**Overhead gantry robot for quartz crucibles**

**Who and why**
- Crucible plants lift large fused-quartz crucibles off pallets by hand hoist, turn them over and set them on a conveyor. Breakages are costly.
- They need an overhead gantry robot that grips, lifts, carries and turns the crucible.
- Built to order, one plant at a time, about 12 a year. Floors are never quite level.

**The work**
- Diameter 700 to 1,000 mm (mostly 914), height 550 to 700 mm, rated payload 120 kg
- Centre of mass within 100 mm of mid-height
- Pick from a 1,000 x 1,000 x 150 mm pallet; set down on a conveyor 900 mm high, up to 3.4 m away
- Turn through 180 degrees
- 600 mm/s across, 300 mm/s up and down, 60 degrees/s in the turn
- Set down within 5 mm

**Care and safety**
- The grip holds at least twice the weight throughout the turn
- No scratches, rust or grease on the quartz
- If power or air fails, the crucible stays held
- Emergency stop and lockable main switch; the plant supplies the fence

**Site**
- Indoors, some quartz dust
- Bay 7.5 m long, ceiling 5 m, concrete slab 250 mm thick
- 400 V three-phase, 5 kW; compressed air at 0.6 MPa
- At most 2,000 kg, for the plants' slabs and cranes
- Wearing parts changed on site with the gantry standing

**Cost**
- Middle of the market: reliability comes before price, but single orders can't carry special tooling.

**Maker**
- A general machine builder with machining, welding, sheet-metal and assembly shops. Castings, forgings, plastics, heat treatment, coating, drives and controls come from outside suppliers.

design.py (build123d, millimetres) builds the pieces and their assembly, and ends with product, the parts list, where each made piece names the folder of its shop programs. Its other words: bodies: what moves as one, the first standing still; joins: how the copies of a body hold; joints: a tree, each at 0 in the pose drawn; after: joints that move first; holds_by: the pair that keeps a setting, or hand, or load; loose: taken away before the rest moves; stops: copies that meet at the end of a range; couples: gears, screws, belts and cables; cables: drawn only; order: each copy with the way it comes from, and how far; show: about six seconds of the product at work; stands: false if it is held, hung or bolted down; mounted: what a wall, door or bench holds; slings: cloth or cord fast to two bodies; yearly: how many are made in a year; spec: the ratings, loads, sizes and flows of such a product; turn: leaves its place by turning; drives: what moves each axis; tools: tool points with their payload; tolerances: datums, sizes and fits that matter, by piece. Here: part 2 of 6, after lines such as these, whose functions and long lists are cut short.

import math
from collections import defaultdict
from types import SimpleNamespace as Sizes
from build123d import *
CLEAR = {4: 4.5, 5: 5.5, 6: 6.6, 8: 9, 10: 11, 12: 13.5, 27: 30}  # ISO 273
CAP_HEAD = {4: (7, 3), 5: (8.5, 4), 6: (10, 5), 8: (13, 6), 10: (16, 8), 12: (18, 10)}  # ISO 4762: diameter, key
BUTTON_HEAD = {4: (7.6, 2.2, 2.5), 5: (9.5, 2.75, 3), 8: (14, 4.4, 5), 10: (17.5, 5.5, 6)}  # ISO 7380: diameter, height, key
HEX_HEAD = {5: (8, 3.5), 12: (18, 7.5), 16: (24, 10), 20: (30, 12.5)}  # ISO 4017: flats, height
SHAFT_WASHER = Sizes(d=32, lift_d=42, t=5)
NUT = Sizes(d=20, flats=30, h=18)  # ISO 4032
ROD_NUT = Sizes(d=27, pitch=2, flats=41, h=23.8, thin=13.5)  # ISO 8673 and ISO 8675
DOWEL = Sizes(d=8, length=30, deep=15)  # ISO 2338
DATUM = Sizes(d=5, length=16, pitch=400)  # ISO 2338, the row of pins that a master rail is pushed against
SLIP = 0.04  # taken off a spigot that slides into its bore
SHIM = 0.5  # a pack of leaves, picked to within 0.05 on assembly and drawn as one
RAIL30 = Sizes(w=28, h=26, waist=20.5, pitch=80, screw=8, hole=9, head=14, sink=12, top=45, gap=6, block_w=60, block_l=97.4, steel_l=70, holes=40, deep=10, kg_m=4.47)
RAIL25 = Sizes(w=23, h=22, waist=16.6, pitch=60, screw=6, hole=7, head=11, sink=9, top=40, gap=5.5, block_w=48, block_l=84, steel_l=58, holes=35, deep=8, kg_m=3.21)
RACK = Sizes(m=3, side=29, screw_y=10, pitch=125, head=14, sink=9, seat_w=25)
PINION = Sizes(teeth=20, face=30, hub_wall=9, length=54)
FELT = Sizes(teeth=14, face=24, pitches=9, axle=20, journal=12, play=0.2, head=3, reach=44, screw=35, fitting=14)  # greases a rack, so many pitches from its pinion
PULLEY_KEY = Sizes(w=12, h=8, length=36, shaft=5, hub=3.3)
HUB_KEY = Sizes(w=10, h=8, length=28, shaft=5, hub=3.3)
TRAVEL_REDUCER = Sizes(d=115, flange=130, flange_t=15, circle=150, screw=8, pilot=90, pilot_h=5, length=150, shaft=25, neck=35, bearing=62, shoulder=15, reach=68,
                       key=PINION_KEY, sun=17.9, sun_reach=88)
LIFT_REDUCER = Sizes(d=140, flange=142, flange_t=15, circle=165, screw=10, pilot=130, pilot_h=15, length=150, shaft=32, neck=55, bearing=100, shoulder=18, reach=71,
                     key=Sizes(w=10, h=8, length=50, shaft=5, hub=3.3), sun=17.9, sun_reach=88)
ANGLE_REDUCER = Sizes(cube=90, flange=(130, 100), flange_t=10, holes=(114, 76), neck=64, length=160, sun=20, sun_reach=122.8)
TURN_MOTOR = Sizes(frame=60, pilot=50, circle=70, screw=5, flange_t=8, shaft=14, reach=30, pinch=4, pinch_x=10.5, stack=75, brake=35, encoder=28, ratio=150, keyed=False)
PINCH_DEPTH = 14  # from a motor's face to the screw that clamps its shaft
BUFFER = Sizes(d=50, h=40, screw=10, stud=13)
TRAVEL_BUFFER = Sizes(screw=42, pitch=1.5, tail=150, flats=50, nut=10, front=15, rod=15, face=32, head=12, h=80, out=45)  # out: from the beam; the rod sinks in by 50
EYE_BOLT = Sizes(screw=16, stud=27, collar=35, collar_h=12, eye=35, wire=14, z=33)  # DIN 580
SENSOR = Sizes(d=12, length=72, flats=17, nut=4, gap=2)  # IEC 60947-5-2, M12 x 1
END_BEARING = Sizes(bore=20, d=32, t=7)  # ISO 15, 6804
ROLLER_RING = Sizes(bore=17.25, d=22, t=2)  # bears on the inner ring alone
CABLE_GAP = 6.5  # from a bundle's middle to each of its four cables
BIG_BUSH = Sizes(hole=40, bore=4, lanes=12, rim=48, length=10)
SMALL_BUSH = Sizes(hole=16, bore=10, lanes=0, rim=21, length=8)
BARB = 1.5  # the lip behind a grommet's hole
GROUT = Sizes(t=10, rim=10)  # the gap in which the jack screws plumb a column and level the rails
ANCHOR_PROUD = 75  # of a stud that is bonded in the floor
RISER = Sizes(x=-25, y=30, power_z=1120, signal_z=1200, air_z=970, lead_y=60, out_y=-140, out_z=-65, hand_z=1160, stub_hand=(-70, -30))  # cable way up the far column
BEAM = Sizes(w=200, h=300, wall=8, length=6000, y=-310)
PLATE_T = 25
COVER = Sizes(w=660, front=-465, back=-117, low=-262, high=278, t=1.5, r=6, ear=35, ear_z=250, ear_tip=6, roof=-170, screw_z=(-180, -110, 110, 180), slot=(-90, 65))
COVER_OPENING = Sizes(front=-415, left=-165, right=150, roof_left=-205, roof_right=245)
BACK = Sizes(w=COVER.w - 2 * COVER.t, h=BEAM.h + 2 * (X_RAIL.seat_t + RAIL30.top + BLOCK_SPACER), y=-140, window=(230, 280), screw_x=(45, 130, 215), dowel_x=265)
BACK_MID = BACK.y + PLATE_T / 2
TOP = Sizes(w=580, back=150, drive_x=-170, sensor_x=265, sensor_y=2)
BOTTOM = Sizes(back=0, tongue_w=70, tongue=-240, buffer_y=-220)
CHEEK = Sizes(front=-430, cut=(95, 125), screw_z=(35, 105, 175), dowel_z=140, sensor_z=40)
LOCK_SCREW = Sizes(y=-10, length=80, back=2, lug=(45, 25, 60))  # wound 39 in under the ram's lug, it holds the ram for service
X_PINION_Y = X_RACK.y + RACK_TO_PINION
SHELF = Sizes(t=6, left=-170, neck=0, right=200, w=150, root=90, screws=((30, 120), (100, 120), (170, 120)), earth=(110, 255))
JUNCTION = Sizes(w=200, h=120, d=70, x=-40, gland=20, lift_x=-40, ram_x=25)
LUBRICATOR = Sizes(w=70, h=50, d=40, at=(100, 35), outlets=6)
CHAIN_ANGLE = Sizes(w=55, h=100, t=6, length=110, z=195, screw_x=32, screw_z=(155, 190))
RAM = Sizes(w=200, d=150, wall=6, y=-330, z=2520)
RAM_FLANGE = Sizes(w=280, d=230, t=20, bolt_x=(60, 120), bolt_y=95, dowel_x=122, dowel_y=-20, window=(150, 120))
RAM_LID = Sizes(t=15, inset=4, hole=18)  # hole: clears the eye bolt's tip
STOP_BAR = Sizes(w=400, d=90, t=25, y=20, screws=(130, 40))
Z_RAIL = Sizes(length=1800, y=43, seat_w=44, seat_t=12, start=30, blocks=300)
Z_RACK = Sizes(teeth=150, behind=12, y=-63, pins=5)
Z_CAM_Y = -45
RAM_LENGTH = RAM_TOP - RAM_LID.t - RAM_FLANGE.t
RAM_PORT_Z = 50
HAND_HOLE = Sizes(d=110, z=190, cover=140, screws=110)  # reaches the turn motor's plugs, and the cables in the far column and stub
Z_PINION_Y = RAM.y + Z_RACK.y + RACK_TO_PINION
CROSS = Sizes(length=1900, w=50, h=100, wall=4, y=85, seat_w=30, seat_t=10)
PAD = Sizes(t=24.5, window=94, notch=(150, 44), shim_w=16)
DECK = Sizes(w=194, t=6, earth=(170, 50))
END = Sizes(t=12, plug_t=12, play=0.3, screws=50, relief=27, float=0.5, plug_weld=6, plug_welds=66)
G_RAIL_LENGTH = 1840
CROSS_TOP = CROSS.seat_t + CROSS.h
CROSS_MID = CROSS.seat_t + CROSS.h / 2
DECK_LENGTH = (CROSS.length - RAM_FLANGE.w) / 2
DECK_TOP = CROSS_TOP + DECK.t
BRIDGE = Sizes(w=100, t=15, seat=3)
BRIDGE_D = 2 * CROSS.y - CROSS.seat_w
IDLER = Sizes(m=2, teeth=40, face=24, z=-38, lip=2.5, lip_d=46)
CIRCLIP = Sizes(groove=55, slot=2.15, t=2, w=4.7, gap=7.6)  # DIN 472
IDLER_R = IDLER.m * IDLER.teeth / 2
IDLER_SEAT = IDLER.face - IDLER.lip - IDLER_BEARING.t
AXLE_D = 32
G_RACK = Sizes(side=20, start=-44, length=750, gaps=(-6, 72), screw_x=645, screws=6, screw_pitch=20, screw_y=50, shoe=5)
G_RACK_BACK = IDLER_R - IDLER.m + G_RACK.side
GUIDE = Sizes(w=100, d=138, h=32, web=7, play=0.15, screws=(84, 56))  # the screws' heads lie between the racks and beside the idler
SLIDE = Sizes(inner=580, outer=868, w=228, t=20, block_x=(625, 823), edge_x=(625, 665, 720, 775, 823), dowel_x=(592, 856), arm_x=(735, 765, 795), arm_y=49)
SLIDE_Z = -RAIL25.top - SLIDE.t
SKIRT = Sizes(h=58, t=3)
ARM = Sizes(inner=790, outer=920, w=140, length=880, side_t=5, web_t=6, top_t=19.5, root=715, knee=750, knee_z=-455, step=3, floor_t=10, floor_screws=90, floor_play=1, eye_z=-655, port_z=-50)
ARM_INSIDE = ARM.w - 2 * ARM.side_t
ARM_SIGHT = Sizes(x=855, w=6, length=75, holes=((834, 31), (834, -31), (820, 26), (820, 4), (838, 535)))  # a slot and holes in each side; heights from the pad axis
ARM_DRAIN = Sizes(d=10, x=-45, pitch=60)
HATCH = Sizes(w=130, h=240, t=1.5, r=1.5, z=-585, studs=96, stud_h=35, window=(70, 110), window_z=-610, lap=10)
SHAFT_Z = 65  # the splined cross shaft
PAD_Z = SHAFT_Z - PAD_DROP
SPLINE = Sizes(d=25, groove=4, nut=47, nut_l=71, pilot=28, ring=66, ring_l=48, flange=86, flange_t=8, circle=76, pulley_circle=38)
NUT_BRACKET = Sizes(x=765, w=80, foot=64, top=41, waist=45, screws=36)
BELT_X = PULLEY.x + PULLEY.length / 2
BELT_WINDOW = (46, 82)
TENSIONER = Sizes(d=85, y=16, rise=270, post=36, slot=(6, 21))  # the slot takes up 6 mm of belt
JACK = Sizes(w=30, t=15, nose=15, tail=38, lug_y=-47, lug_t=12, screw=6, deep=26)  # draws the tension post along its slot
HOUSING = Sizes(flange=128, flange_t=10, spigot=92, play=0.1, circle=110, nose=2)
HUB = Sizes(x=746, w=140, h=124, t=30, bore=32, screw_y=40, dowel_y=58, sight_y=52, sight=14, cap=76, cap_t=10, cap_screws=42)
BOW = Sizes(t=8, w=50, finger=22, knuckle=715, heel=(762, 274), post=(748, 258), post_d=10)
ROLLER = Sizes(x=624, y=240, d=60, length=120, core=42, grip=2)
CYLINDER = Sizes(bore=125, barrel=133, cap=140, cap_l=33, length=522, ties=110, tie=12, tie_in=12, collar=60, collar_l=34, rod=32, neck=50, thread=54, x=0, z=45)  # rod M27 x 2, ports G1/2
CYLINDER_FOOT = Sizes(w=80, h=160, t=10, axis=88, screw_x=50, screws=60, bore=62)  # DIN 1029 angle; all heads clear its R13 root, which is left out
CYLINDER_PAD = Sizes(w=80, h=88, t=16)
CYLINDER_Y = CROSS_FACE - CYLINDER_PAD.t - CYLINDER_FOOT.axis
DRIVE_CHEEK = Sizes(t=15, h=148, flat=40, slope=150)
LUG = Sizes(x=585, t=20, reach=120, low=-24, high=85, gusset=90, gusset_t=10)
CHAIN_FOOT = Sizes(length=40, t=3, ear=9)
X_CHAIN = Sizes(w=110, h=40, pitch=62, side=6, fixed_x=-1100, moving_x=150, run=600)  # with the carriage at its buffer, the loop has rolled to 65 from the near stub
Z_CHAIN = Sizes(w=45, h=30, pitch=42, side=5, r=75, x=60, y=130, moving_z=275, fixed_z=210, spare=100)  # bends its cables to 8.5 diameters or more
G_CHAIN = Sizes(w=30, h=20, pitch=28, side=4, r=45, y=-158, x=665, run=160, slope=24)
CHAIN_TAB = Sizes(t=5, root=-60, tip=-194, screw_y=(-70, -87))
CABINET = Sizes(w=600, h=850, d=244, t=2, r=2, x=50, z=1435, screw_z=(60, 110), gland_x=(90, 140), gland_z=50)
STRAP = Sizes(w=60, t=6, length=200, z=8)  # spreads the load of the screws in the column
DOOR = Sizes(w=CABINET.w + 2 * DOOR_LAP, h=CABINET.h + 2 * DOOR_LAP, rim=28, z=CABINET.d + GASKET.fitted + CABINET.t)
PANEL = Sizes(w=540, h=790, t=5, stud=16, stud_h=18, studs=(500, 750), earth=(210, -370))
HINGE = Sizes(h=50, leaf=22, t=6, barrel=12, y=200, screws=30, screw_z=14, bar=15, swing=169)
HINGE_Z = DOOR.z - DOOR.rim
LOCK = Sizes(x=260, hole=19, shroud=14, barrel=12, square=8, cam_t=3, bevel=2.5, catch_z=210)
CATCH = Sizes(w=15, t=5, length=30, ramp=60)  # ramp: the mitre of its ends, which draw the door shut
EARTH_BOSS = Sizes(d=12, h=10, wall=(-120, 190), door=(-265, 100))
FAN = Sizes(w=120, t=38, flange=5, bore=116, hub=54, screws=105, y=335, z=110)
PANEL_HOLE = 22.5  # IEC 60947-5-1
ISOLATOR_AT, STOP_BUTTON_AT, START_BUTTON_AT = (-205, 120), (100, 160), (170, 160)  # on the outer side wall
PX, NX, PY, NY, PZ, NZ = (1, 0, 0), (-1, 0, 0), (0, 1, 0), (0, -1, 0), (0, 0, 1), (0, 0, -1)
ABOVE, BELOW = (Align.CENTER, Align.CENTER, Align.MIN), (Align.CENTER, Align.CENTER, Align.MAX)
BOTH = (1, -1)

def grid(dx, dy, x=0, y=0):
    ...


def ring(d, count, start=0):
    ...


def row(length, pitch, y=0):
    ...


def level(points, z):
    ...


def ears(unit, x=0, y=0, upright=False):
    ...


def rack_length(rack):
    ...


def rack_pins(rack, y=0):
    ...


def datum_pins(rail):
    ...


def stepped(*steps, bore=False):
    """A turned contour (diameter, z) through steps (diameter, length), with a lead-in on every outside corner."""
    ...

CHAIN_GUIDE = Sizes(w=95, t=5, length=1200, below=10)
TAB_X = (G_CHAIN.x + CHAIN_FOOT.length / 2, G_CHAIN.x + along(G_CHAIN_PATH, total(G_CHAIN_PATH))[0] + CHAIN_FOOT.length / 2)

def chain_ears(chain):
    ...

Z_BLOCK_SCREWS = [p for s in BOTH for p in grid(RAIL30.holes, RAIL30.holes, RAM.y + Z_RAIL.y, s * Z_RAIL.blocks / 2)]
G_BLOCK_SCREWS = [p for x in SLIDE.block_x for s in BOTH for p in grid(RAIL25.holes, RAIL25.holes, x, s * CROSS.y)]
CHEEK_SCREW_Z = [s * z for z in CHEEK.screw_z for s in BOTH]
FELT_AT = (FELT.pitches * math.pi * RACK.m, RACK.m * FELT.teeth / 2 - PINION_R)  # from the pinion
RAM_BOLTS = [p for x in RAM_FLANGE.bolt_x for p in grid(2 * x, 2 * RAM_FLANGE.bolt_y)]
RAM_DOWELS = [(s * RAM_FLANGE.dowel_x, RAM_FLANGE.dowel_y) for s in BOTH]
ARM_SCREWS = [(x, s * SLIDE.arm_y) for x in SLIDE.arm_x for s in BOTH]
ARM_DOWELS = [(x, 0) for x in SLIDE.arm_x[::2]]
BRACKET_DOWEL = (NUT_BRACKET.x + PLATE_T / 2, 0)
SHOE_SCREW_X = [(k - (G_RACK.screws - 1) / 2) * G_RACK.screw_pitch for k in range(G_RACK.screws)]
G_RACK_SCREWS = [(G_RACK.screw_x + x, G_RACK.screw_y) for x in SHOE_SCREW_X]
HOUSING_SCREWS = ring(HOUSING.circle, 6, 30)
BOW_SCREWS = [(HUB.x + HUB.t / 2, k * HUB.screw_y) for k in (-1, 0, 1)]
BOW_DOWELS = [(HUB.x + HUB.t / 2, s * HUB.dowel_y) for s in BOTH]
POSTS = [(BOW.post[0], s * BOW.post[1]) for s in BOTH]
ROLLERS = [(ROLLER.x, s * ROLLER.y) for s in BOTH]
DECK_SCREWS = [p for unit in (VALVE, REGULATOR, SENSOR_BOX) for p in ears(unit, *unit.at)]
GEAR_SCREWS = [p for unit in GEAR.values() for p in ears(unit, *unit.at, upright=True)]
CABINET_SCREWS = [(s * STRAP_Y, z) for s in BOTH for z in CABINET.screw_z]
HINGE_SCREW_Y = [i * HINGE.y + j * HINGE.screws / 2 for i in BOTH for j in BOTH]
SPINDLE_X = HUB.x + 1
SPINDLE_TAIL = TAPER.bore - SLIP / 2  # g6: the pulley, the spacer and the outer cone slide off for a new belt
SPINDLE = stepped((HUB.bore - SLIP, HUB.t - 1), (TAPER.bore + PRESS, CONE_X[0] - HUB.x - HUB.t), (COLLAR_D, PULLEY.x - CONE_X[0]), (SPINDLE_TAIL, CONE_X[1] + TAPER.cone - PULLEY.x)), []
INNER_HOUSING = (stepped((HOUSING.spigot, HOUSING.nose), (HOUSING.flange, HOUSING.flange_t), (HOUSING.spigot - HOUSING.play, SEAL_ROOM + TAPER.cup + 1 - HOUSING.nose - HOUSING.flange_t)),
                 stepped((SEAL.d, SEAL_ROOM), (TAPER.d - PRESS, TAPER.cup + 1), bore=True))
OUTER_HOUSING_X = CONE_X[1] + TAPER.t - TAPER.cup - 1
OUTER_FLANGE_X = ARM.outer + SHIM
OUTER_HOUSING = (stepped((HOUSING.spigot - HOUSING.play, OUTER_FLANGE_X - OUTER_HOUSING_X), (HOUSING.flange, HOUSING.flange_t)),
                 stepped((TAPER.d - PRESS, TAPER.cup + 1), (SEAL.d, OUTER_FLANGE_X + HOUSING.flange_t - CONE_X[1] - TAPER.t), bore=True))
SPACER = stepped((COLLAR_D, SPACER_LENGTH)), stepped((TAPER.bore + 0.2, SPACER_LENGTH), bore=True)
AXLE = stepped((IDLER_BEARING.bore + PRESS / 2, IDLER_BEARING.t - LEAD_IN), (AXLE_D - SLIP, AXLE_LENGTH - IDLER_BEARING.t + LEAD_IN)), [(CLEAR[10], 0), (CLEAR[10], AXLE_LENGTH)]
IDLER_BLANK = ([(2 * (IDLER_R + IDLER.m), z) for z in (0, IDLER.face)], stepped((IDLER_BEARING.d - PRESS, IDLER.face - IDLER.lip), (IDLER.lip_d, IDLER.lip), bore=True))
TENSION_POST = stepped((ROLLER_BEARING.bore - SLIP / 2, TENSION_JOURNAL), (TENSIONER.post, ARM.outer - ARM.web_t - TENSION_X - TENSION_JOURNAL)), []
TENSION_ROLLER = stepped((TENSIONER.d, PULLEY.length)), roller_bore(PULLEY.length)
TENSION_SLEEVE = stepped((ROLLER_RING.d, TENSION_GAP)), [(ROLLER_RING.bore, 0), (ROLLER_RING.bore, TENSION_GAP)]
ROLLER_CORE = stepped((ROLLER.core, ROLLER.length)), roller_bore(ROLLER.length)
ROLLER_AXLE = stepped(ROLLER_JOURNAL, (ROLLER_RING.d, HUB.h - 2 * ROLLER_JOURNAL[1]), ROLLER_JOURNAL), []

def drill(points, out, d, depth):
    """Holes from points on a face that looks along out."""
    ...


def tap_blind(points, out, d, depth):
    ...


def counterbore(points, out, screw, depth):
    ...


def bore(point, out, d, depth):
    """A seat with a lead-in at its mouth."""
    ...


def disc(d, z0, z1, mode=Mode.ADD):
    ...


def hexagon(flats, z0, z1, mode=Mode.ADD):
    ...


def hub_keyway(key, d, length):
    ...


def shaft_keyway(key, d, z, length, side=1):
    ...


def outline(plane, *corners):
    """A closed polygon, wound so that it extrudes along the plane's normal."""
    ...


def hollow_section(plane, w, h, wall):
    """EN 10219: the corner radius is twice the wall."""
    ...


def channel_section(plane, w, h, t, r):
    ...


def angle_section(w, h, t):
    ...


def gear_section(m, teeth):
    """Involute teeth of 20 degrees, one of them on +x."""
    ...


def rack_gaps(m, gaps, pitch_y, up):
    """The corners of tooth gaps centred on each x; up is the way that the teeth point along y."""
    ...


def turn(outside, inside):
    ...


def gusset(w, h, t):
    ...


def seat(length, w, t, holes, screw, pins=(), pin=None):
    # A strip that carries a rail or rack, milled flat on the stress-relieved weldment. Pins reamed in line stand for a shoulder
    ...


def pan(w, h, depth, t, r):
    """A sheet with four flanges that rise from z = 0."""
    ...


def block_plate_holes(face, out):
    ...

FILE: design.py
def make_top_plate():
    with BuildPart() as plate:
        with Locations((0, BACK.y)):
            Box(TOP.w, TOP.back - BACK.y, PLATE_T, align=(Align.CENTER, Align.MIN, Align.MIN))
        fillet(plate.edges().filter_by(Axis.Z), 6)
        block_plate_holes(PLATE_T, PZ)
        bore((TOP.drive_x, X_PINION_Y, PLATE_T), PZ, TRAVEL_REDUCER.pilot, PLATE_T)
        drill([(TOP.drive_x + x, X_PINION_Y + y, PLATE_T) for x, y in ring(TRAVEL_REDUCER.circle, 4, 45)], PZ, TRAVEL_REDUCER.screw, PLATE_T)
        drill([(TOP.drive_x + FELT_AT[0], X_PINION_Y + FELT_AT[1], PLATE_T)], PZ, CLEAR[8], PLATE_T)
        drill(level(SHELF.screws, PLATE_T), PZ, 8, PLATE_T)
        drill([(s * TOP.sensor_x, TOP.sensor_y, PLATE_T) for s in BOTH], PZ, SENSOR.d, PLATE_T)
        tap_blind(level(ears(LUBRICATOR, *LUBRICATOR.at), PLATE_T), PZ, 5, 10)
    return plate.part


def make_bottom_plate():
    with BuildPart() as plate:
        with BuildSketch() as shape:
            with Locations((0, BOTTOM.back)):
                Rectangle(TOP.w, BOTTOM.back - BACK.y, align=(Align.CENTER, Align.MAX))
                Rectangle(BOTTOM.tongue_w, BOTTOM.back - BOTTOM.tongue, align=(Align.CENTER, Align.MAX))
            fillet(shape.vertices(), 12)
        extrude(amount=PLATE_T)
        block_plate_holes(0, NZ)
        drill([(0, BOTTOM.buffer_y, 0)], NZ, BUFFER.screw, PLATE_T)
    return plate.part


def cheek_body(side):
    """The plate that carries two lift blocks; its outer face looks along side."""
    high, (cut_y, cut_z) = BACK.h / 2, CHEEK.cut
    half = [(BACK.y, high), (CHEEK.front + cut_y, high), (CHEEK.front, high - cut_z)]
    extrude(outline(Plane.YZ, *half, *[(y, -z) for y, z in half[::-1]]), PLATE_T / 2, both=True)
    counterbore([(side * PLATE_T / 2, y, z) for y, z in Z_BLOCK_SCREWS], (side, 0, 0), RAIL30.screw, PLATE_T)
    tap_blind([(0, BACK.y, z) for z in CHEEK_SCREW_Z], PY, 10, 24)
    drill([(0, BACK.y, s * CHEEK.dowel_z) for s in BOTH], PY, DOWEL.d, DOWEL.deep + 2)
    tap_blind([(0, RAM.y + Z_RAIL.y, high)], PZ, BUFFER.screw, BUFFER.stud + 3)


def make_left_cheek():
    with BuildPart() as plate:
        cheek_body(-1)
        bore((-PLATE_T / 2, Z_PINION_Y, 0), NX, LIFT_REDUCER.pilot, PLATE_T)
        drill([(-PLATE_T / 2, Z_PINION_Y + y, z) for y, z in ring(LIFT_REDUCER.circle, 4, 45)], NX, LIFT_REDUCER.screw, PLATE_T)
        drill([(-PLATE_T / 2, Z_PINION_Y + FELT_AT[1], FELT_AT[0])], NX, CLEAR[8], PLATE_T)
    return plate.part


def make_right_cheek():
    with BuildPart() as plate:
        cheek_body(1)
        drill([(PLATE_T / 2, RAM.y + Z_CAM_Y, s * CHEEK.sensor_z) for s in BOTH], PX, SENSOR.d, PLATE_T)
        drill([(PLATE_T / 2, RAM.y + LOCK_SCREW.y, 0)], PX, NUT.d, PLATE_T)
    return plate.part


def make_chain_shelf():
    near, far = -BEAM.y - SHELF.w / 2, -BEAM.y + SHELF.w / 2
    with BuildPart() as plate:
        extrude(outline(Plane.XY, (SHELF.neck, SHELF.root), (SHELF.right, SHELF.root), (SHELF.right, far), (SHELF.left, far), (SHELF.left, near), (SHELF.neck, near)), SHELF.t)
        fillet(plate.edges().filter_by(Axis.Z), 10)
        drill(level(SHELF.screws, SHELF.t), PZ, CLEAR[8], SHELF.t)
        drill(level(ears(JUNCTION, JUNCTION.x, -BEAM.y) + [SHELF.earth], SHELF.t), PZ, 5, SHELF.t)
        drill([(X_CHAIN.moving_x + CHAIN_FOOT.length / 2, y - BEAM.y, SHELF.t) for y in chain_ears(X_CHAIN)], PZ, 5, SHELF.t)
    return plate.part


def make_chain_angle():
    with BuildPart() as angle:
        extrude(angle_section(CHAIN_ANGLE.w, CHAIN_ANGLE.h, CHAIN_ANGLE.t), CHAIN_ANGLE.length / 2, both=True)
        drill([(CHAIN_ANGLE.screw_x, 0, CHAIN_ANGLE.z - z) for z in CHAIN_ANGLE.screw_z], NY, CLEAR[6], CHAIN_ANGLE.t)
        drill([(0, BACK.y - RAM.y - Z_CHAIN.y + y, CHAIN_ANGLE.z - Z_CHAIN.fixed_z - CHAIN_FOOT.length / 2) for y in chain_ears(Z_CHAIN)], NX, 5, CHAIN_ANGLE.t)
    return angle.part


def cover_side(side):
    """The free edge of one side of the cover (y, z), from its foot round to its top; the left one clears the lift drive."""
    depth, (low, high) = Z_PINION_Y - COVER.slot[1], COVER.slot
    slot = [(COVER.back, low), (depth, low), (depth, high), (COVER.back, high)] if side < 0 else []
    return [(COVER.back, COVER.low), *slot, (COVER.back, COVER.ear_z), (COVER.ear, COVER.ear_z), (COVER.ear, COVER.ear_z + COVER.ear_tip), (COVER.roof, COVER.high)]


def make_cover():
    corner = COVER.r + COVER.t
    with BuildPart() as cover:
        extrude(channel_section(Plane((0, COVER.front, COVER.low)), COVER.w, 2 * corner, COVER.t, COVER.r), COVER.high - COVER.low)
        for s in BOTH:
            side = outline(Plane.YZ.offset(s * (COVER.w - COVER.t) / 2), (COVER.front + corner, COVER.low), *cover_side(s), (COVER.front + corner, COVER.high))
            extrude(side, COVER.t / 2, both=True)
            drill([(s * COVER.w / 2, BACK_MID, z) for z in COVER.screw_z], (s, 0, 0), CLEAR[5], COVER.t)
    return cover.part


def cover_lid(back, left, right):
    with BuildPart() as lid:
        with BuildSketch() as shape:
            with Locations((0, COVER.front + COVER.t)):
                Rectangle(BACK.w, back - COVER.front - COVER.t, align=(Align.CENTER, Align.MIN))
            with Locations((left, COVER_OPENING.front)):
                Rectangle(right - left, back - COVER_OPENING.front, align=Align.MIN, mode=Mode.SUBTRACT)
            fillet(shape.vertices().filter_by_position(Axis.Y, COVER.front, COVER_OPENING.front + 1), COVER.r)
        extrude(amount=COVER.t)
    return lid.part


def make_cover_floor():
    return cover_lid(COVER.back, COVER_OPENING.left, COVER_OPENING.right)


def make_cover_roof():
    return cover_lid(COVER.roof, COVER_OPENING.roof_left, COVER_OPENING.roof_right)


# ================================================================ ram
def make_ram():
    pinch_z = SHAFT_Z + ANGLE_REDUCER.length - PINCH_DEPTH - CROSS_TOP - PAD.t - RAM_FLANGE.t
    with BuildPart() as ram:
        extrude(hollow_section(Plane.XY, RAM.w, RAM.d, RAM.wall), RAM_LENGTH)
        drill([(0, RAM.d / 2, RAM_PORT_Z - RAM_FLANGE.t)], PY, BIG_BUSH.hole, RAM.wall)
        drill([(0, RAM.d / 2, HAND_HOLE.z - RAM_FLANGE.t)], PY, HAND_HOLE.d, RAM.wall)
        drill([(x, RAM.d / 2, z) for x, z in grid(HAND_HOLE.screws, HAND_HOLE.screws, 0, HAND_HOLE.z - RAM_FLANGE.t)], PY, 5, RAM.wall)
        drill([(-RAM.w / 2, TURN_MOTOR.pinch_x, pinch_z)], NX, 10, RAM.wall)  # lets the key reach the turn motor's pinch screw
    return ram.part


def make_ram_cover():
    with BuildPart() as cover:
        with BuildSketch():
            RectangleRounded(HAND_HOLE.cover, HAND_HOLE.cover, 15)
        extrude(amount=COVER.t)
        drill(level(grid(HAND_HOLE.screws, HAND_HOLE.screws), 0), NZ, CLEAR[5], COVER.t)
    return cover.part


def make_ram_flange():
    with BuildPart() as plate:
        with BuildSketch():
            RectangleRounded(RAM_FLANGE.w, RAM_FLANGE.d, 8)
            RectangleRounded(*RAM_FLANGE.window, 12, mode=Mode.SUBTRACT)
        extrude(amount=RAM_FLANGE.t)
        drill(level(RAM_BOLTS, 0), NZ, CLEAR[12], RAM_FLANGE.t)
        drill(level(RAM_DOWELS, 0), NZ, DOWEL.d, RAM_FLANGE.t)
    return plate.part


def make_ram_lid():
    with BuildPart() as lid:
        with BuildSketch():
            RectangleRounded(RAM.w - 2 * RAM_LID.inset, RAM.d - 2 * RAM_LID.inset, 2 * RAM.wall - RAM_LID.inset)
        extrude(amount=RAM_LID.t)
        drill(level(grid(*STOP_BAR.screws, 0, STOP_BAR.y), RAM_LID.t), PZ, 12, RAM_LID.t)
        drill([(0, 0, RAM_LID.t)], PZ, RAM_LID.hole, RAM_LID.t)
    return lid.part


def make_stop_bar():
    with BuildPart() as bar:
        with BuildSketch():
            RectangleRounded(STOP_BAR.w, STOP_BAR.d, 10)
        extrude(amount=STOP_BAR.t)
        drill(level(grid(*STOP_BAR.screws), STOP_BAR.t), PZ, CLEAR[12], STOP_BAR.t)
        drill([(0, -STOP_BAR.y, STOP_BAR.t)], PZ, EYE_BOLT.screw, STOP_BAR.t)
    return bar.part


def make_lock_lug():
    with BuildPart() as lug:
        Box(*LOCK_SCREW.lug, align=(Align.MIN, Align.CENTER, Align.MIN))
    return lug.part


def make_ram_rail_seat():
    return seat(Z_RAIL.length, Z_RAIL.seat_w, Z_RAIL.seat_t, row(Z_RAIL.length, RAIL30.pitch), RAIL30.screw, datum_pins(Z_RAIL), DATUM)


def make_ram_rack_seat():
    return seat(round(rack_length(Z_RACK), -1), RACK.seat_w, Z_RAIL.seat_t, row(rack_length(Z_RACK), RACK.pitch), 8, rack_pins(Z_RACK), DOWEL)


def make_chain_guide():
    with BuildPart() as strip:
        Box(CHAIN_GUIDE.t, CHAIN_GUIDE.w, CHAIN_GUIDE.length, align=(Align.MAX, Align.MIN, Align.MIN))
        drill([(0, Z_CHAIN.y - RAM.d / 2 + y, CHAIN_GUIDE.below + CHAIN_FOOT.length / 2) for y in chain_ears(Z_CHAIN)], PX, 5, CHAIN_GUIDE.t)
    return strip.part


# ================================================================ crossbeam
def make_cross_tube():
    with BuildPart() as tube:
        extrude(hollow_section(Plane.YZ, CROSS.w, CROSS.h, CROSS.wall), CROSS.length / 2, both=True)
        for s in BOTH:
            drill([(x, s * CROSS.w / 2, z) for x, z in grid(CROSS.length - END.plug_t, END.plug_welds)], (0, s, 0), END.plug_weld, CROSS.wall)
    return tube.part


def make_cross_rail_seat():
    return seat(CROSS.length, CROSS.seat_w, CROSS.seat_t, row(G_RAIL_LENGTH, RAIL25.pitch), RAIL25.screw)


def make_tube_plug():
    inset = 2 * (CROSS.wall + END.play)
    with BuildPart() as plug:
        with BuildSketch():
            with Locations((0, -END.play)):
                RectangleRounded(CROSS.w - inset, CROSS.h - inset, CROSS.wall + 1)
        extrude(amount=END.plug_t)
        drill([(0, s * END.screws / 2, END.plug_t) for s in BOTH], PZ, 8, END.plug_t)
    return plug.part


def make_cross_pad():
    with BuildPart() as plate:
        with BuildSketch():
            RectangleRounded(RAM_FLANGE.w, RAM_FLANGE.d, 8)
            RectangleRounded(PAD.window, PAD.window, 8, mode=Mode.SUBTRACT)
            RectangleRounded(*PAD.notch, 8, mode=Mode.SUBTRACT)
        extrude(amount=PAD.t)
        drill(level(RAM_BOLTS, PAD.t), PZ, 12, PAD.t)
        drill(level(RAM_DOWELS, PAD.t), PZ, DOWEL.d, PAD.t)
        tap_blind(level(grid(*ANGLE_REDUCER.holes), PAD.t), PZ, 6, 14)
    return plate.part


def make_reducer_shim():
    """Brings the turn reducer's bore to the height of the two spline nuts."""
    with BuildPart() as shim:
        Box(PAD.shim_w, ANGLE_REDUCER.flange[1], SHIM, align=ABOVE)
        drill([(0, s * ANGLE_REDUCER.holes[1] / 2, SHIM) for s in BOTH], PZ, CLEAR[6], SHIM)
    return shim.part


def deck(side, screws):
    with BuildPart() as plate:
        with Locations((side * (CROSS.length - DECK_LENGTH) / 2, 0)):
            Box(DECK_LENGTH, DECK.w, DECK.t, align=ABOVE)
        drill(level(screws + [(side * TAB_X[1], y) for y in CHAIN_TAB.screw_y], DECK.t), PZ, 5, DECK.t)
    return plate.part


def make_right_deck():
    return deck(1, DECK_SCREWS + [DECK.earth])


def make_left_deck():
    return deck(-1, [])


def make_end_plate():
    with BuildPart() as plate:
        with BuildSketch():
            with Locations((0, SLIDE_Z)):
                RectangleRounded(SLIDE.w, DECK_TOP - SLIDE_Z, 6, align=(Align.CENTER, Align.MIN))
        extrude(amount=END.t)
        drill(level(grid(2 * CROSS.y, END.screws, 0, CROSS_MID), 0), NZ, CLEAR[8], END.t)
        bore((0, SHAFT_Z, 0), NZ, END_BEARING.d, END_BEARING.t + END.float)  # H7: the plate slides off for a new belt
        drill([(0, SHAFT_Z, 0)], NZ, END.relief, END_BEARING.t + END.float + 1)
    return plate.part


def make_idler_bridge():
    with BuildPart() as plate:
        Box(BRIDGE.w, BRIDGE_D, BRIDGE.t, align=ABOVE)
        bore((0, 0, 0), NZ, AXLE_D, BRIDGE.seat)
        drill([(0, 0, 0)], NZ, 10, BRIDGE.t)
        drill(level(grid(*GUIDE.screws), 0), NZ, 5, BRIDGE.t)
    return plate.part


def make_rack_guide():
    with BuildPart() as guide:
        Box(GUIDE.w, GUIDE.d, GUIDE.h, align=ABOVE)
        with Locations((0, 0, GUIDE.web)):
            Box(GUIDE.w, 2 * (G_RACK_BACK + GUIDE.play), GUIDE.h, align=ABOVE, mode=Mode.SUBTRACT)
        drill([(0, 0, GUIDE.web)], PZ, AXLE_D + 0.2, GUIDE.web)
        drill(level(grid(*GUIDE.screws), GUIDE.web), PZ, CLEAR[5], GUIDE.web)
    return guide.part


def make_idler():
    with BuildPart() as gear:
        turn(*IDLER_BLANK)
        disc(CIRCLIP.groove, IDLER_SEAT - CIRCLIP.slot, IDLER_SEAT, Mode.SUBTRACT)
        extrude(gear_section(IDLER.m, IDLER.teeth), IDLER.face, mode=Mode.INTERSECT)
    return gear.part


def make_idler_axle():
    with BuildPart() as axle:
        turn(*AXLE)
    return axle.part


def make_centring_rack():
    tip, end = IDLER_R - IDLER.m, G_RACK.start + G_RACK.length
    gaps = [k * math.pi * IDLER.m for k in range(G_RACK.gaps[0], G_RACK.gaps[1] + 1)]
    with BuildPart() as rack:
        extrude(outline(Plane.XY, (G_RACK.start, tip), *rack_gaps(IDLER.m, gaps, IDLER_R, -1), (end, tip), (end, G_RACK_BACK), (G_RACK.start, G_RACK_BACK)), G_RACK.side)
        drill(level(G_RACK_SCREWS, G_RACK.side), PZ, CLEAR[6], G_RACK.side)
    return rack.part


def make_rack_shoe():
    with BuildPart() as shoe:
        with BuildSketch():
            RectangleRounded(G_RACK.screws * G_RACK.screw_pitch, G_RACK.side - 2, 3)
        extrude(amount=G_RACK.shoe)
        drill([(x, 0, G_RACK.shoe) for x in SHOE_SCREW_X], PZ, CLEAR[6], G_RACK.shoe)
    return shoe.part


def make_cylinder_pad():
    with BuildPart() as plate:
        Box(CYLINDER_PAD.w, CYLINDER_PAD.t, CYLINDER_PAD.h, align=(Align.MIN, Align.MAX, Align.CENTER))
        drill([(CYLINDER_FOOT.screw_x, 0, s * CYLINDER_FOOT.screws / 2) for s in BOTH], PY, 12, CYLINDER_PAD.t)
    return plate.part


def make_cylinder_foot():
    with BuildPart() as foot:
        extrude(angle_section(CYLINDER_FOOT.w, CYLINDER_FOOT.h, CYLINDER_FOOT.t), CYLINDER.cap / 2, both=True)
        drill([(0, CYLINDER_FOOT.axis, 0)], NX, CYLINDER_FOOT.bore, CYLINDER_FOOT.t)
        drill([(0, y, z) for y, z in grid(CYLINDER.ties, CYLINDER.ties, CYLINDER_FOOT.axis)], NX, CLEAR[CYLINDER.tie], CYLINDER_FOOT.t)
        drill([(CYLINDER_FOOT.screw_x, 0, s * CYLINDER_FOOT.screws / 2) for s in BOTH], NY, CLEAR[12], CYLINDER_FOOT.t)
    return foot.part


def make_chain_tab():
    with BuildPart() as tab:
        with BuildSketch():
            with Locations((0, (CHAIN_TAB.root + CHAIN_TAB.tip) / 2)):
                RectangleRounded(CHAIN_FOOT.length, CHAIN_TAB.root - CHAIN_TAB.tip, 5)
        extrude(amount=CHAIN_TAB.t)
        drill([(0, y, CHAIN_TAB.t) for y in CHAIN_TAB.screw_y], PZ, CLEAR[5], CHAIN_TAB.t)
        drill([(0, G_CHAIN.y + y, CHAIN_TAB.t) for y in chain_ears(G_CHAIN)], PZ, 5, CHAIN_TAB.t)
    return tab.part


# ================================================================ slides and arms
def slotted_plate(inner, outer, w):
    with BuildSketch() as shape:
        with Locations((inner, 0)):
            Rectangle(outer - inner, w, align=(Align.MIN, Align.CENTER))
        with Locations((BELT_X, 0)):
            RectangleRounded(*BELT_WINDOW, 5, mode=Mode.SUBTRACT)
    return shape.sketch


def make_slide():
    with BuildPart() as plate:
        extrude(slotted_plate(SLIDE.inner, SLIDE.outer, SLIDE.w), SLIDE.t)
        counterbore(level(G_BLOCK_SCREWS, 0), NZ, RAIL25.screw, SLIDE.t)
        counterbore([(NUT_BRACKET.x + PLATE_T / 2, s * NUT_BRACKET.screws / 2, 0) for s in BOTH], NZ, 10, SLIDE.t)
        counterbore(level(ARM_SCREWS, SLIDE.t), PZ, 10, SLIDE.t)
        drill(level(ARM_DOWELS + [BRACKET_DOWEL], SLIDE.t), PZ, DOWEL.d, SLIDE.t)
        drill(level(G_RACK_SCREWS, SLIDE.t), PZ, 6, SLIDE.t)
        for s in BOTH:
            tap_blind([(TAB_X[0], s * y, 0) for y in CHAIN_TAB.screw_y], NZ, 5, 10)
            tap_blind([(x, s * SLIDE.w / 2, SLIDE.t / 2) for x in SLIDE.edge_x], (0, s, 0), 8, 18)
        drill([(x, -SLIDE.w / 2, SLIDE.t / 2) for x in SLIDE.dowel_x], NY, DOWEL.d, DOWEL.deep + 2)
    return plate.part


def make_skirt():
    with BuildPart() as plate:
        Box(SLIDE.outer - SLIDE.inner, SKIRT.t, SKIRT.h, align=Align.MIN)
        drill([(x - SLIDE.inner, 0, SLIDE.t / 2) for x in SLIDE.block_x], NY, CLEAR[8], SKIRT.t)
    return plate.part


def make_drive_cheek():
    length = SLIDE.outer - SLIDE.inner
    with BuildPart() as plate:
        extrude(outline(Plane.XZ, (0, 0), (length, 0), (length, SKIRT.h), (DRIVE_CHEEK.slope, SKIRT.h), (DRIVE_CHEEK.flat, DRIVE_CHEEK.h), (0, DRIVE_CHEEK.h)), DRIVE_CHEEK.t)
        drill([(x - SLIDE.inner, 0, SLIDE.t / 2) for x in SLIDE.edge_x], PY, CLEAR[8], DRIVE_CHEEK.t)
        drill([(x - SLIDE.inner, 0, SLIDE.t / 2) for x in SLIDE.dowel_x], PY, DOWEL.d, DRIVE_CHEEK.t)
    return plate.part


def make_rod_lug():
    with BuildPart() as lug:
        Box(LUG.t, LUG.reach, LUG.high - LUG.low, align=(Align.MIN, Align.MAX, Align.MIN))
        fillet(lug.edges().filter_by(Axis.X).group_by(Axis.Y)[0], 6)
        drill([(0, CYLINDER_Y + SLIDE.w / 2 + DRIVE_CHEEK.t, CYLINDER.z - LUG.low)], NX, CLEAR[ROD_NUT.d], LUG.t)
    return lug.part


def make_lug_gusset():
    return gusset(LUG.gusset, LUG.gusset, LUG.gusset_t)


def make_nut_bracket():
    low = -RAIL25.top - SHAFT_Z
    half = [(NUT_BRACKET.foot / 2, low), (NUT_BRACKET.foot / 2, low + NUT_BRACKET.waist), (NUT_BRACKET.w / 2, -NUT_BRACKET.top), (NUT_BRACKET.w / 2, NUT_BRACKET.top)]
    with BuildPart() as bracket:
        extrude(outline(Plane.XY, *half, *[(-x, y) for x, y in half[::-1]]), PLATE_T)
        fillet(bracket.edges().filter_by(Axis.Z).group_by(Axis.Y)[1], 12)
        bore((0, 0, 0), NZ, SPLINE.ring, PLATE_T)
        tap_blind(level(ring(SPLINE.circle, 4, 45), 0), NZ, 5, 12)
        tap_blind([(s * NUT_BRACKET.screws / 2, low, PLATE_T / 2) for s in BOTH], NY, 10, 20)
        drill([(0, low, PLATE_T / 2)], NY, DOWEL.d, DOWEL.deep + 2)
    return bracket.part


def make_arm_top():
    with BuildPart() as plate:
        extrude(slotted_plate(ARM.root + ARM.step, ARM.outer, ARM_INSIDE), ARM.top_t)
        drill(level(ARM_SCREWS, ARM.top_t), PZ, 10, ARM.top_t)
        drill(level(ARM_DOWELS, ARM.top_t), PZ, DOWEL.d, ARM.top_t)
    return plate.part


def make_arm_side():
    corners = [(ARM.outer, -ARM.length), (ARM.outer, -ARM.step), (ARM.root, -ARM.step), (ARM.knee, ARM.knee_z), (ARM.inner, ARM.knee_z), (ARM.inner, -ARM.length)]
    with BuildPart() as plate:
        extrude(outline(Plane.XZ, *[(x - ARM.outer, z) for x, z in corners]), ARM.side_t / 2, both=True)
        fillet(plate.edges().filter_by(Axis.Y).group_by(Axis.Z)[1], 5)
        with BuildSketch(Plane.XZ):
            with Locations((ARM_SIGHT.x - ARM.outer, PAD_Z - SLIDE_Z)):
                SlotOverall(ARM_SIGHT.length, ARM_SIGHT.w, rotation=90)
        extrude(amount=ARM.side_t, both=True, mode=Mode.SUBTRACT)
        drill([(x - ARM.outer, -ARM.side_t / 2, PAD_Z - SLIDE_Z + z) for x, z in ARM_SIGHT.holes], NY, ARM_SIGHT.w, ARM.side_t)
    return plate.part


def arm_web():
    """A wall of the arm, with its outer face on z = 0 and the arm's top at y = 0."""
    axis = PAD_Z - SLIDE_Z
    with Locations((0, -ARM.top_t)):
        Box(ARM_INSIDE, ARM.length - ARM.top_t, ARM.web_t, align=(Align.CENTER, Align.MAX, Align.MAX))
    bore((0, axis, 0), PZ, HOUSING.spigot, ARM.web_t)
    drill([(x, axis + y, 0) for x, y in HOUSING_SCREWS], PZ, 5, ARM.web_t)


def make_inner_web():
    with BuildPart() as plate:
        arm_web()
        drill([(0, ARM.eye_z, 0)], PZ, SENSOR.d, ARM.web_t)
        drill([(0, ARM.port_z, 0)], PZ, SMALL_BUSH.hole, ARM.web_t)
    return plate.part


def make_outer_web():
    with BuildPart() as plate:
        arm_web()
        with BuildSketch():
            with Locations((0, HATCH.window_z)):
                RectangleRounded(*HATCH.window, 15)
            with Locations((sum(TENSIONER.slot) / 2, PAD_Z - SLIDE_Z + TENSIONER.rise)):
                SlotCenterToCenter(TENSIONER.slot[1] - TENSIONER.slot[0], CLEAR[10])
        extrude(amount=-ARM.web_t, mode=Mode.SUBTRACT)
        drill([(s * HATCH.studs / 2, HATCH.window_z, 0) for s in BOTH], PZ, 5, ARM.web_t)
        drill([(s * ARM.floor_screws / 2, ARM.floor_t - ARM.length, 0) for s in BOTH], PZ, CLEAR[5], ARM.web_t)
    return plate.part


def make_arm_floor():
    with BuildPart() as plate:
        with BuildSketch():
            RectangleRounded(ARM.outer - ARM.inner - 2 * ARM.web_t - ARM.floor_play, ARM_INSIDE - 2 * ARM.floor_play, 5, align=(Align.MAX, Align.CENTER))
        extrude(amount=ARM.floor_t / 2, both=True)
        tap_blind([(0, s * ARM.floor_screws / 2, 0) for s in BOTH], PX, 5, 12)
        drill([(ARM_DRAIN.x, s * ARM_DRAIN.pitch / 2, ARM.floor_t / 2) for s in BOTH], PZ, ARM_DRAIN.d, ARM.floor_t)
    return plate.part


def make_hatch():
    with BuildPart() as hatch:
        pan(HATCH.w, HATCH.h, HATCH.stud_h + HATCH.t, HATCH.t, HATCH.r)
        drill([(s * HATCH.studs / 2, HATCH.z - HATCH.window_z, 0) for s in BOTH], NZ, CLEAR[5], HATCH.t)
    return hatch.part


def make_window_cover():
    with BuildPart() as cover:
        with BuildSketch():
            RectangleRounded(HATCH.studs + 2 * HATCH.lap, HATCH.window[1] + 2 * HATCH.lap, HATCH.lap)
        extrude(amount=HATCH.t)
        drill([(s * HATCH.studs / 2, 0, 0) for s in BOTH], NZ, CLEAR[5], HATCH.t)
    return cover.part


def make_spindle():
    with BuildPart() as spindle:
        turn(*SPINDLE)
        tap_blind([(0, 0, 0)], NZ, 10, 22)
        shaft_keyway(HUB_KEY, HUB.bore - SLIP, HUB.x - SPINDLE_X, 2 * HUB_KEY.length)
        shaft_keyway(PULLEY_KEY, SPINDLE_TAIL, BELT_X - SPINDLE_X, PULLEY_KEY.length)
    return spindle.part


def make_inner_housing():
    with BuildPart() as housing:
        turn(*INNER_HOUSING)
        drill(level(HOUSING_SCREWS, HOUSING.nose), NZ, CLEAR[5], HOUSING.flange_t)
    return housing.part


def make_outer_housing():
    with BuildPart() as housing:
        turn(*OUTER_HOUSING)
        drill(level(HOUSING_SCREWS, OUTER_FLANGE_X - OUTER_HOUSING_X), NZ, CLEAR[5], HOUSING.flange_t)
    return housing.part


def make_housing_shim():
    """Under the outer housing's flange, it sets the two taper roller bearings to 0.05 of end play."""
    with BuildPart() as shim:
        disc(HOUSING.flange, 0, SHIM)
        disc(HOUSING.spigot + 1, 0, SHIM, Mode.SUBTRACT)
        drill(level(HOUSING_SCREWS, SHIM), PZ, CLEAR[5], SHIM)
    return shim.part


def make_spindle_spacer():
    with BuildPart() as spacer:
        turn(*SPACER)
    return spacer.part


def make_shaft_washer():
    return make_ring(CLEAR[10], SHAFT_WASHER.d, SHAFT_WASHER.t)


def make_lift_washer():
    return make_ring(CLEAR[10], SHAFT_WASHER.lift_d, SHAFT_WASHER.t)


def make_tension_post():
    with BuildPart() as post:
        turn(*TENSION_POST)
        tap_blind([(0, 0, 0)], NZ, 10, 20)
        tap_blind([(0, 0, TENSION_POST[0][-1][1])], PZ, 10, 20)
    return post.part


def make_tension_roller():
    with BuildPart() as roller:
        turn(*TENSION_ROLLER)
    return roller.part


def make_tension_sleeve():
    with BuildPart() as sleeve:
        turn(*TENSION_SLEEVE)
    return sleeve.part


def make_tension_block():
    with BuildPart() as block:
        with Locations((-JACK.tail, 0)):
            Box(JACK.tail + JACK.nose, JACK.w, JACK.t, align=(Align.MIN, Align.CENTER, Align.MIN))
        drill([(0, 0, JACK.t)], PZ, CLEAR[10], JACK.t)
        tap_blind([(-JACK.tail, 0, JACK.t / 2)], NX, JACK.screw, JACK.deep)
    return block.part


def make_tension_lug():
    with BuildPart() as lug:
        Box(JACK.lug_t, JACK.w, JACK.t, align=(Align.MIN, Align.CENTER, Align.MIN))
        drill([(0, 0, JACK.t / 2)], NX, CLEAR[JACK.screw], JACK.lug_t)
    return lug.part


def make_pad_hub():
    with BuildPart() as hub:
        Box(HUB.w, HUB.h, HUB.t, align=ABOVE)
        bore((0, 0, HUB.t), PZ, HUB.bore, HUB.t)
        hub_keyway(HUB_KEY, HUB.bore, HUB.t)
        drill([(s * HUB.sight_y, 0, HUB.t) for s in BOTH], PZ, HUB.sight, HUB.t)
        tap_blind(level(grid(HUB.cap_screws, HUB.cap_screws), 0), NZ, 5, 12)
        for s in BOTH:
            tap_blind([(y, s * HUB.h / 2, HUB.t / 2) for _, y in BOW_SCREWS], (0, s, 0), 8, 16)
            drill([(y, s * HUB.h / 2, HUB.t / 2) for _, y in BOW_DOWELS], (0, s, 0), DOWEL.d, DOWEL.length - BOW.t + 2)
    return hub.part


def make_hub_cap():
    with BuildPart() as cap:
        disc(HUB.cap, 0, HUB.cap_t)
        drill([(0, 0, 0)], NZ, CLEAR[10], HUB.cap_t)
        drill(level(grid(HUB.cap_screws, HUB.cap_screws), 0), NZ, CLEAR[5], HUB.cap_t)
    return cap.part


def make_pad_bow():
    back, tip = HUB.x + HUB.t, ROLLER.x - BOW.finger
    half = [(back, HUB.w / 2), BOW.heel, (tip, ROLLER.y + BOW.finger), (tip, ROLLER.y - BOW.finger), (BOW.knuckle, ROLLER.y - BOW.finger), (back - BOW.w, HUB.w / 2)]
    with BuildPart() as bow:
        extrude(outline(Plane.XY, *half, *[(x, -y) for x, y in half[::-1]]), BOW.t)
        fillet(bow.edges().filter_by(Axis.Z).filter_by_position(Axis.X, tip - 1, BOW.knuckle + 1), BOW.finger - 2)
        fillet(bow.edges().filter_by(Axis.Z).filter_by_position(Axis.X, BOW.heel[0] - 1, BOW.heel[0] + 1), 10)
        drill(level(BOW_SCREWS + ROLLERS, BOW.t), PZ, CLEAR[8], BOW.t)
        drill(level(POSTS, BOW.t), PZ, CLEAR[5], BOW.t)
        drill(level(BOW_DOWELS, BOW.t), PZ, DOWEL.d, BOW.t)
    return bow.part


def make_pad_post():
    with BuildPart() as post:
        disc(BOW.post_d, 0, HUB.h)
        tap_blind([(0, 0, 0)], NZ, 5, 12)
        tap_blind([(0, 0, HUB.h)], PZ, 5, 12)
    return post.part

def make_roller_axle():
    with BuildPart() as axle:
        turn(*ROLLER_AXLE)
        tap_blind([(0, 0, 0)], NZ, 8, 14)
        tap_blind([(0, 0, HUB.h)], PZ, 8, 14)
    return axle.part


def make_roller_ring():
    return make_ring(ROLLER_RING.bore, ROLLER_RING.d, ROLLER_RING.t)


def make_roller_core():
    """It turns on two ball bearings, so that a crucible which stands aside rolls to the middle."""
    with BuildPart() as core:
        turn(*ROLLER_CORE)
    return core.part


def make_roller_tyre():
    """Urethane of 80 Shore A, stretched over its core and shut in between the two bows."""
    with BuildPart() as tyre:
        disc(ROLLER.d, 0, ROLLER.length)
        disc(ROLLER.core - ROLLER.grip, 0, ROLLER.length, Mode.SUBTRACT)
    return tyre.part


# ================================================================ cabinet
def cabinet_holes(side):
    """Holes (y, z, diameter) cut in the wall at the column (1) or the outer one (-1)."""
    if side < 0:
        vents = [hole for s in BOTH for hole in [(s * FAN.y, FAN.z, FAN.bore), *level(grid(FAN.screws, FAN.screws, s * FAN.y, FAN.z), CLEAR[4])]]
        return vents + [(*at, PANEL_HOLE) for at in (ISOLATOR_AT, STOP_BUTTON_AT, START_BUTTON_AT)] + [(y, HINGE_Z - HINGE.screw_z, CLEAR[4]) for y in HINGE_SCREW_Y]
    return [(y, z, CLEAR[8]) for y, z in CABINET_SCREWS] + [(z - CABINET.z, CABINET.x - RISER.x, BIG_BUSH.hole) for z in (RISER.power_z, RISER.signal_z)]


def make_cabinet():
    with BuildPart() as shell:
        extrude(channel_section(Plane.XZ, CABINET.w, CABINET.d, CABINET.t, CABINET.r), CABINET.h / 2, both=True)
        for s in BOTH:
            for y, z, d in cabinet_holes(s):
                drill([(s * CABINET.w / 2, y, z)], (s, 0, 0), d, CABINET.t)
    return shell.part


def cabinet_lid():
    with BuildSketch(Plane.XZ) as shape:
        with Locations((0, CABINET.t)):
            Rectangle(CABINET.w - 2 * CABINET.t, CABINET.d - CABINET.t, align=(Align.CENTER, Align.MIN))
        fillet(shape.vertices().group_by(Axis.Y)[0], CABINET.r)
    return shape.sketch


def make_cabinet_roof():
    with BuildPart() as lid:
        extrude(cabinet_lid(), CABINET.t)
    return lid.part


def make_cabinet_floor():
    with BuildPart() as lid:
        extrude(cabinet_lid(), CABINET.t)
        drill([(x, 0, CABINET.gland_z) for x in CABINET.gland_x], PY, 25.5, CABINET.t)  # EN 62444 gland M25
    return lid.part


def make_cabinet_door():
    with BuildPart() as door:
        pan(DOOR.w, DOOR.h, DOOR.rim, CABINET.t, CABINET.r)
        drill([(LOCK.x, 0, 0)], NZ, LOCK.hole + 0.2, CABINET.t)
        drill([(-DOOR.w / 2, y, DOOR.rim - HINGE.screw_z) for y in HINGE_SCREW_Y], NX, CLEAR[4], CABINET.t)
    return door.part


def make_door_catch():
    flat, back = ((CATCH.length - s * CATCH.t * math.tan(math.radians(CATCH.ramp))) / 2 for s in BOTH)
    with BuildPart() as catch:
        extrude(outline(Plane.YZ, (-flat, 0), (flat, 0), (back, CATCH.t), (-back, CATCH.t)), -CATCH.w)
    return catch.part


def make_hinge_bar():
    """Takes the open door's leverage from the hinges to the cabinet's roof and floor."""
    with BuildPart() as bar:
        Box(HINGE.bar, CABINET.h - 2 * CABINET.t, HINGE.bar, align=BELOW)
        tap_blind([(0, y, 0) for y in HINGE_SCREW_Y], PZ, 4, 8)
    return bar.part


def make_cabinet_strap():
    with BuildPart() as strap:
        with Locations((0, 0, STRAP.z)):
            Box(STRAP.t, STRAP.w, STRAP.length, align=(Align.MAX, Align.CENTER, Align.MIN))
        drill([(0, 0, z) for z in CABINET.screw_z], PX, CLEAR[8], STRAP.t)
    return strap.part


def make_earth_boss():
    return make_ring(5, EARTH_BOSS.d, EARTH_BOSS.h)


def make_panel_stud():
    with BuildPart() as stud:
        disc(PANEL.stud, 0, PANEL.stud_h)
        drill([(0, 0, PANEL.stud_h)], PZ, 8, PANEL.stud_h)
    return stud.part


def make_panel():
    with BuildPart() as panel:
        with BuildSketch():
            RectangleRounded(PANEL.w, PANEL.h, 8)
        extrude(amount=PANEL.t)
        drill(level(grid(*PANEL.studs), PANEL.t), PZ, CLEAR[8], PANEL.t)
        drill(level(GEAR_SCREWS + [PANEL.earth], PANEL.t), PZ, 5, PANEL.t)
    return panel.part


# ================================================================ bought: fasteners
def shank(d, length):
    turn([(d - 1.2, -length), (d, 0.6 - length), (d, 0)], [])


def make_cap_screw(d, length):
    head, key = CAP_HEAD[d]
    with BuildPart() as screw:
        shank(d, length)
        turn([(head, 0), (head, 0.9 * d), (head - 0.2 * d, d)], [])
        hexagon(key, 0.45 * d, d, Mode.SUBTRACT)
    return screw.part


def make_button_screw(d, length):
    head, high, key = BUTTON_HEAD[d]
    with BuildPart() as screw:
        disc(head, 0, high)
        fillet(screw.edges().group_by(Axis.Z)[-1], 0.85 * high)
        shank(d, length)
        hexagon(key, 0.4 * high, high, Mode.SUBTRACT)
    return screw.part


def make_set_screw(d, length):
    with BuildPart() as screw:
        shank(d, length)
        hexagon(d / 2, -0.6 * d, 0, Mode.SUBTRACT)
    return screw.part


def make_hex_bolt(d, length):
    with BuildPart() as bolt:
        shank(d, length)
        hexagon(HEX_HEAD[d][0], 0, HEX_HEAD[d][1])
    return bolt.part


def make_nut(d, flats, high):
    with BuildPart() as nut:
        hexagon(flats, 0, high)
        disc(d, 0, high, Mode.SUBTRACT)
    return nut.part


def make_ring(inside, outside, high):
    with BuildPart() as washer:
        disc(outside, 0, high)
        disc(inside, 0, high, Mode.SUBTRACT)
    return washer.part


def make_anchor():
    with BuildPart() as stud:
        shank(NUT.d, ANCHOR_PROUD)
    return stud.part


def make_grout(w, d, studs, jacks=()):
    with BuildPart() as bed:
        with BuildSketch():
            RectangleRounded(w + 2 * GROUT.rim, d + 2 * GROUT.rim, 2 * GROUT.rim)
        extrude(amount=GROUT.t)
        drill(level(studs, GROUT.t), PZ, NUT.d, GROUT.t)
        if jacks:
            drill(level(jacks, GROUT.t), PZ, 16, GROUT.t)
    return bed.part


def make_eye_bolt():
    with BuildPart() as bolt:
        shank(EYE_BOLT.screw, EYE_BOLT.stud)
        disc(EYE_BOLT.collar, 0, EYE_BOLT.collar_h)
        with Locations((0, 0, EYE_BOLT.z)):
            Torus((EYE_BOLT.eye + EYE_BOLT.wire) / 2, EYE_BOLT.wire / 2, rotation=(90, 0, 0))
    return bolt.part


def make_dowel(size=DOWEL):
    with BuildPart() as pin:
        turn(stepped((size.d, size.length)), [])
    return pin.part


def make_key(key):
    with BuildPart() as bar:
        with BuildSketch(Plane.YZ):
            SlotOverall(key.length, key.w, rotation=90)
        extrude(amount=key.h)
    return bar.part


def make_circlip():
    with BuildPart() as clip:
        disc(CIRCLIP.groove, 0, CIRCLIP.t)
        disc(CIRCLIP.groove - 2 * CIRCLIP.w, 0, CIRCLIP.t, Mode.SUBTRACT)
        Box(CIRCLIP.groove, CIRCLIP.gap, CIRCLIP.t, align=(Align.MIN, Align.CENTER, Align.MIN), mode=Mode.SUBTRACT)
    return clip.part


def make_standoff():
    with BuildPart() as post:
        hexagon(8, 0, HATCH.stud_h)
        shank(5, 8)
        drill([(0, 0, HATCH.stud_h)], PZ, 5, 10)
    return post.part


def make_buffer():
    with BuildPart() as buffer:
        disc(BUFFER.d, 0, BUFFER.h)
        fillet(buffer.edges().group_by(Axis.Z)[-1], 4)
        shank(BUFFER.screw, BUFFER.stud)
    return buffer.part


def make_travel_buffer():
    """A hydraulic shock absorber with its rod out, drawn with its lock nut."""
    size = TRAVEL_BUFFER
    with BuildPart() as buffer:
        shank(size.screw, size.tail)
        disc(size.screw, 0, size.front)
        hexagon(size.flats, 0, size.nut)
        disc(size.rod, size.front, size.h)
        disc(size.face, size.h - size.head, size.h)
    return buffer.part


def make_grommet(size):
    tip = -size.length - 2 * BARB
    with BuildPart() as bush:
        turn([(size.hole - BARB, tip), (size.hole + 2 * BARB, -size.length), (size.hole, -size.length), (size.hole, 0), (size.rim, 0), (size.rim, 2)], [(size.bore, tip), (size.bore, 2)])
        if size.lanes:
            drill(level(grid(2 * CABLE_GAP, 2 * CABLE_GAP), 2), PZ, size.lanes, 2 - tip)
    return bush.part


# ================================================================ bought: guides, gears and bearings
def rail_section(size, play):
    w, n, h = size.w / 2 + play, size.waist / 2 + play, size.h
    half = [(w, -play), (w, 0.45 * h), (n, 0.58 * h), (n, 0.68 * h), (w, 0.8 * h), (w, 0.95 * h + play), (w - 0.05 * h, h + play)]
    return outline(Plane.YZ, *half, *[(-y, z) for y, z in half[::-1]])


def make_rail(size, length):
    with BuildPart() as rail:
        extrude(rail_section(size, 0), length / 2, both=True)
        with Locations(*level(row(length, size.pitch), size.h)):
            CounterBoreHole(size.hole / 2, size.head / 2, size.sink, size.h)
    return rail.part


def make_block(size):
    with BuildPart() as block:
        with Locations((0, 0, size.gap)):
            Box(size.steel_l, size.block_w, size.top - size.gap, align=ABOVE)
            chamfer(block.edges().filter_by(Axis.X).group_by(Axis.Z)[-1], 1)
            Box(size.block_l, size.block_w - 2, size.top - size.gap - 2, align=ABOVE)  # end caps with wipers
        extrude(rail_section(size, 0.05), size.block_l / 2, both=True, mode=Mode.SUBTRACT)
        drill(level(grid(size.holes, size.holes), size.top), PZ, size.screw, size.deep)
    return block.part


def make_rack(size):
    """The back lies on y = 0. Both ends are cut through the middle of a gap."""
    length = rack_length(size)
    teeth = rack_gaps(RACK.m, [k * math.pi * RACK.m - length / 2 for k in range(size.teeth + 1)], RACK.side - RACK.m, 1)[2:-2]
    with BuildPart() as rack:
        extrude(outline(Plane.XY, (-length / 2, 0), (-length / 2, teeth[0][1]), *teeth, (length / 2, teeth[0][1]), (length / 2, 0)), RACK.side)
        with Locations(*level(row(length, RACK.pitch, RACK.screw_y), RACK.side)):
            CounterBoreHole(CLEAR[8] / 2, RACK.head / 2, RACK.sink, RACK.side)
        drill(level(rack_pins(size, RACK.screw_y), RACK.side), PZ, DOWEL.d, RACK.side)
    return rack.part


def make_pinion(reducer):
    with BuildPart() as pinion:
        extrude(gear_section(RACK.m, PINION.teeth), PINION.face)
        disc(reducer.shaft + 2 * PINION.hub_wall, PINION.face, PINION.length)
        bore((0, 0, PINION.length), PZ, reducer.shaft, PINION.length)
        hub_keyway(reducer.key, reducer.shaft, PINION.length)
    return pinion.part


def make_felt_pinion():
    with BuildPart() as felt:
        extrude(gear_section(RACK.m, FELT.teeth), FELT.face)
        disc(FELT.journal + 0.1, 0, FELT.face, Mode.SUBTRACT)
    return felt.part
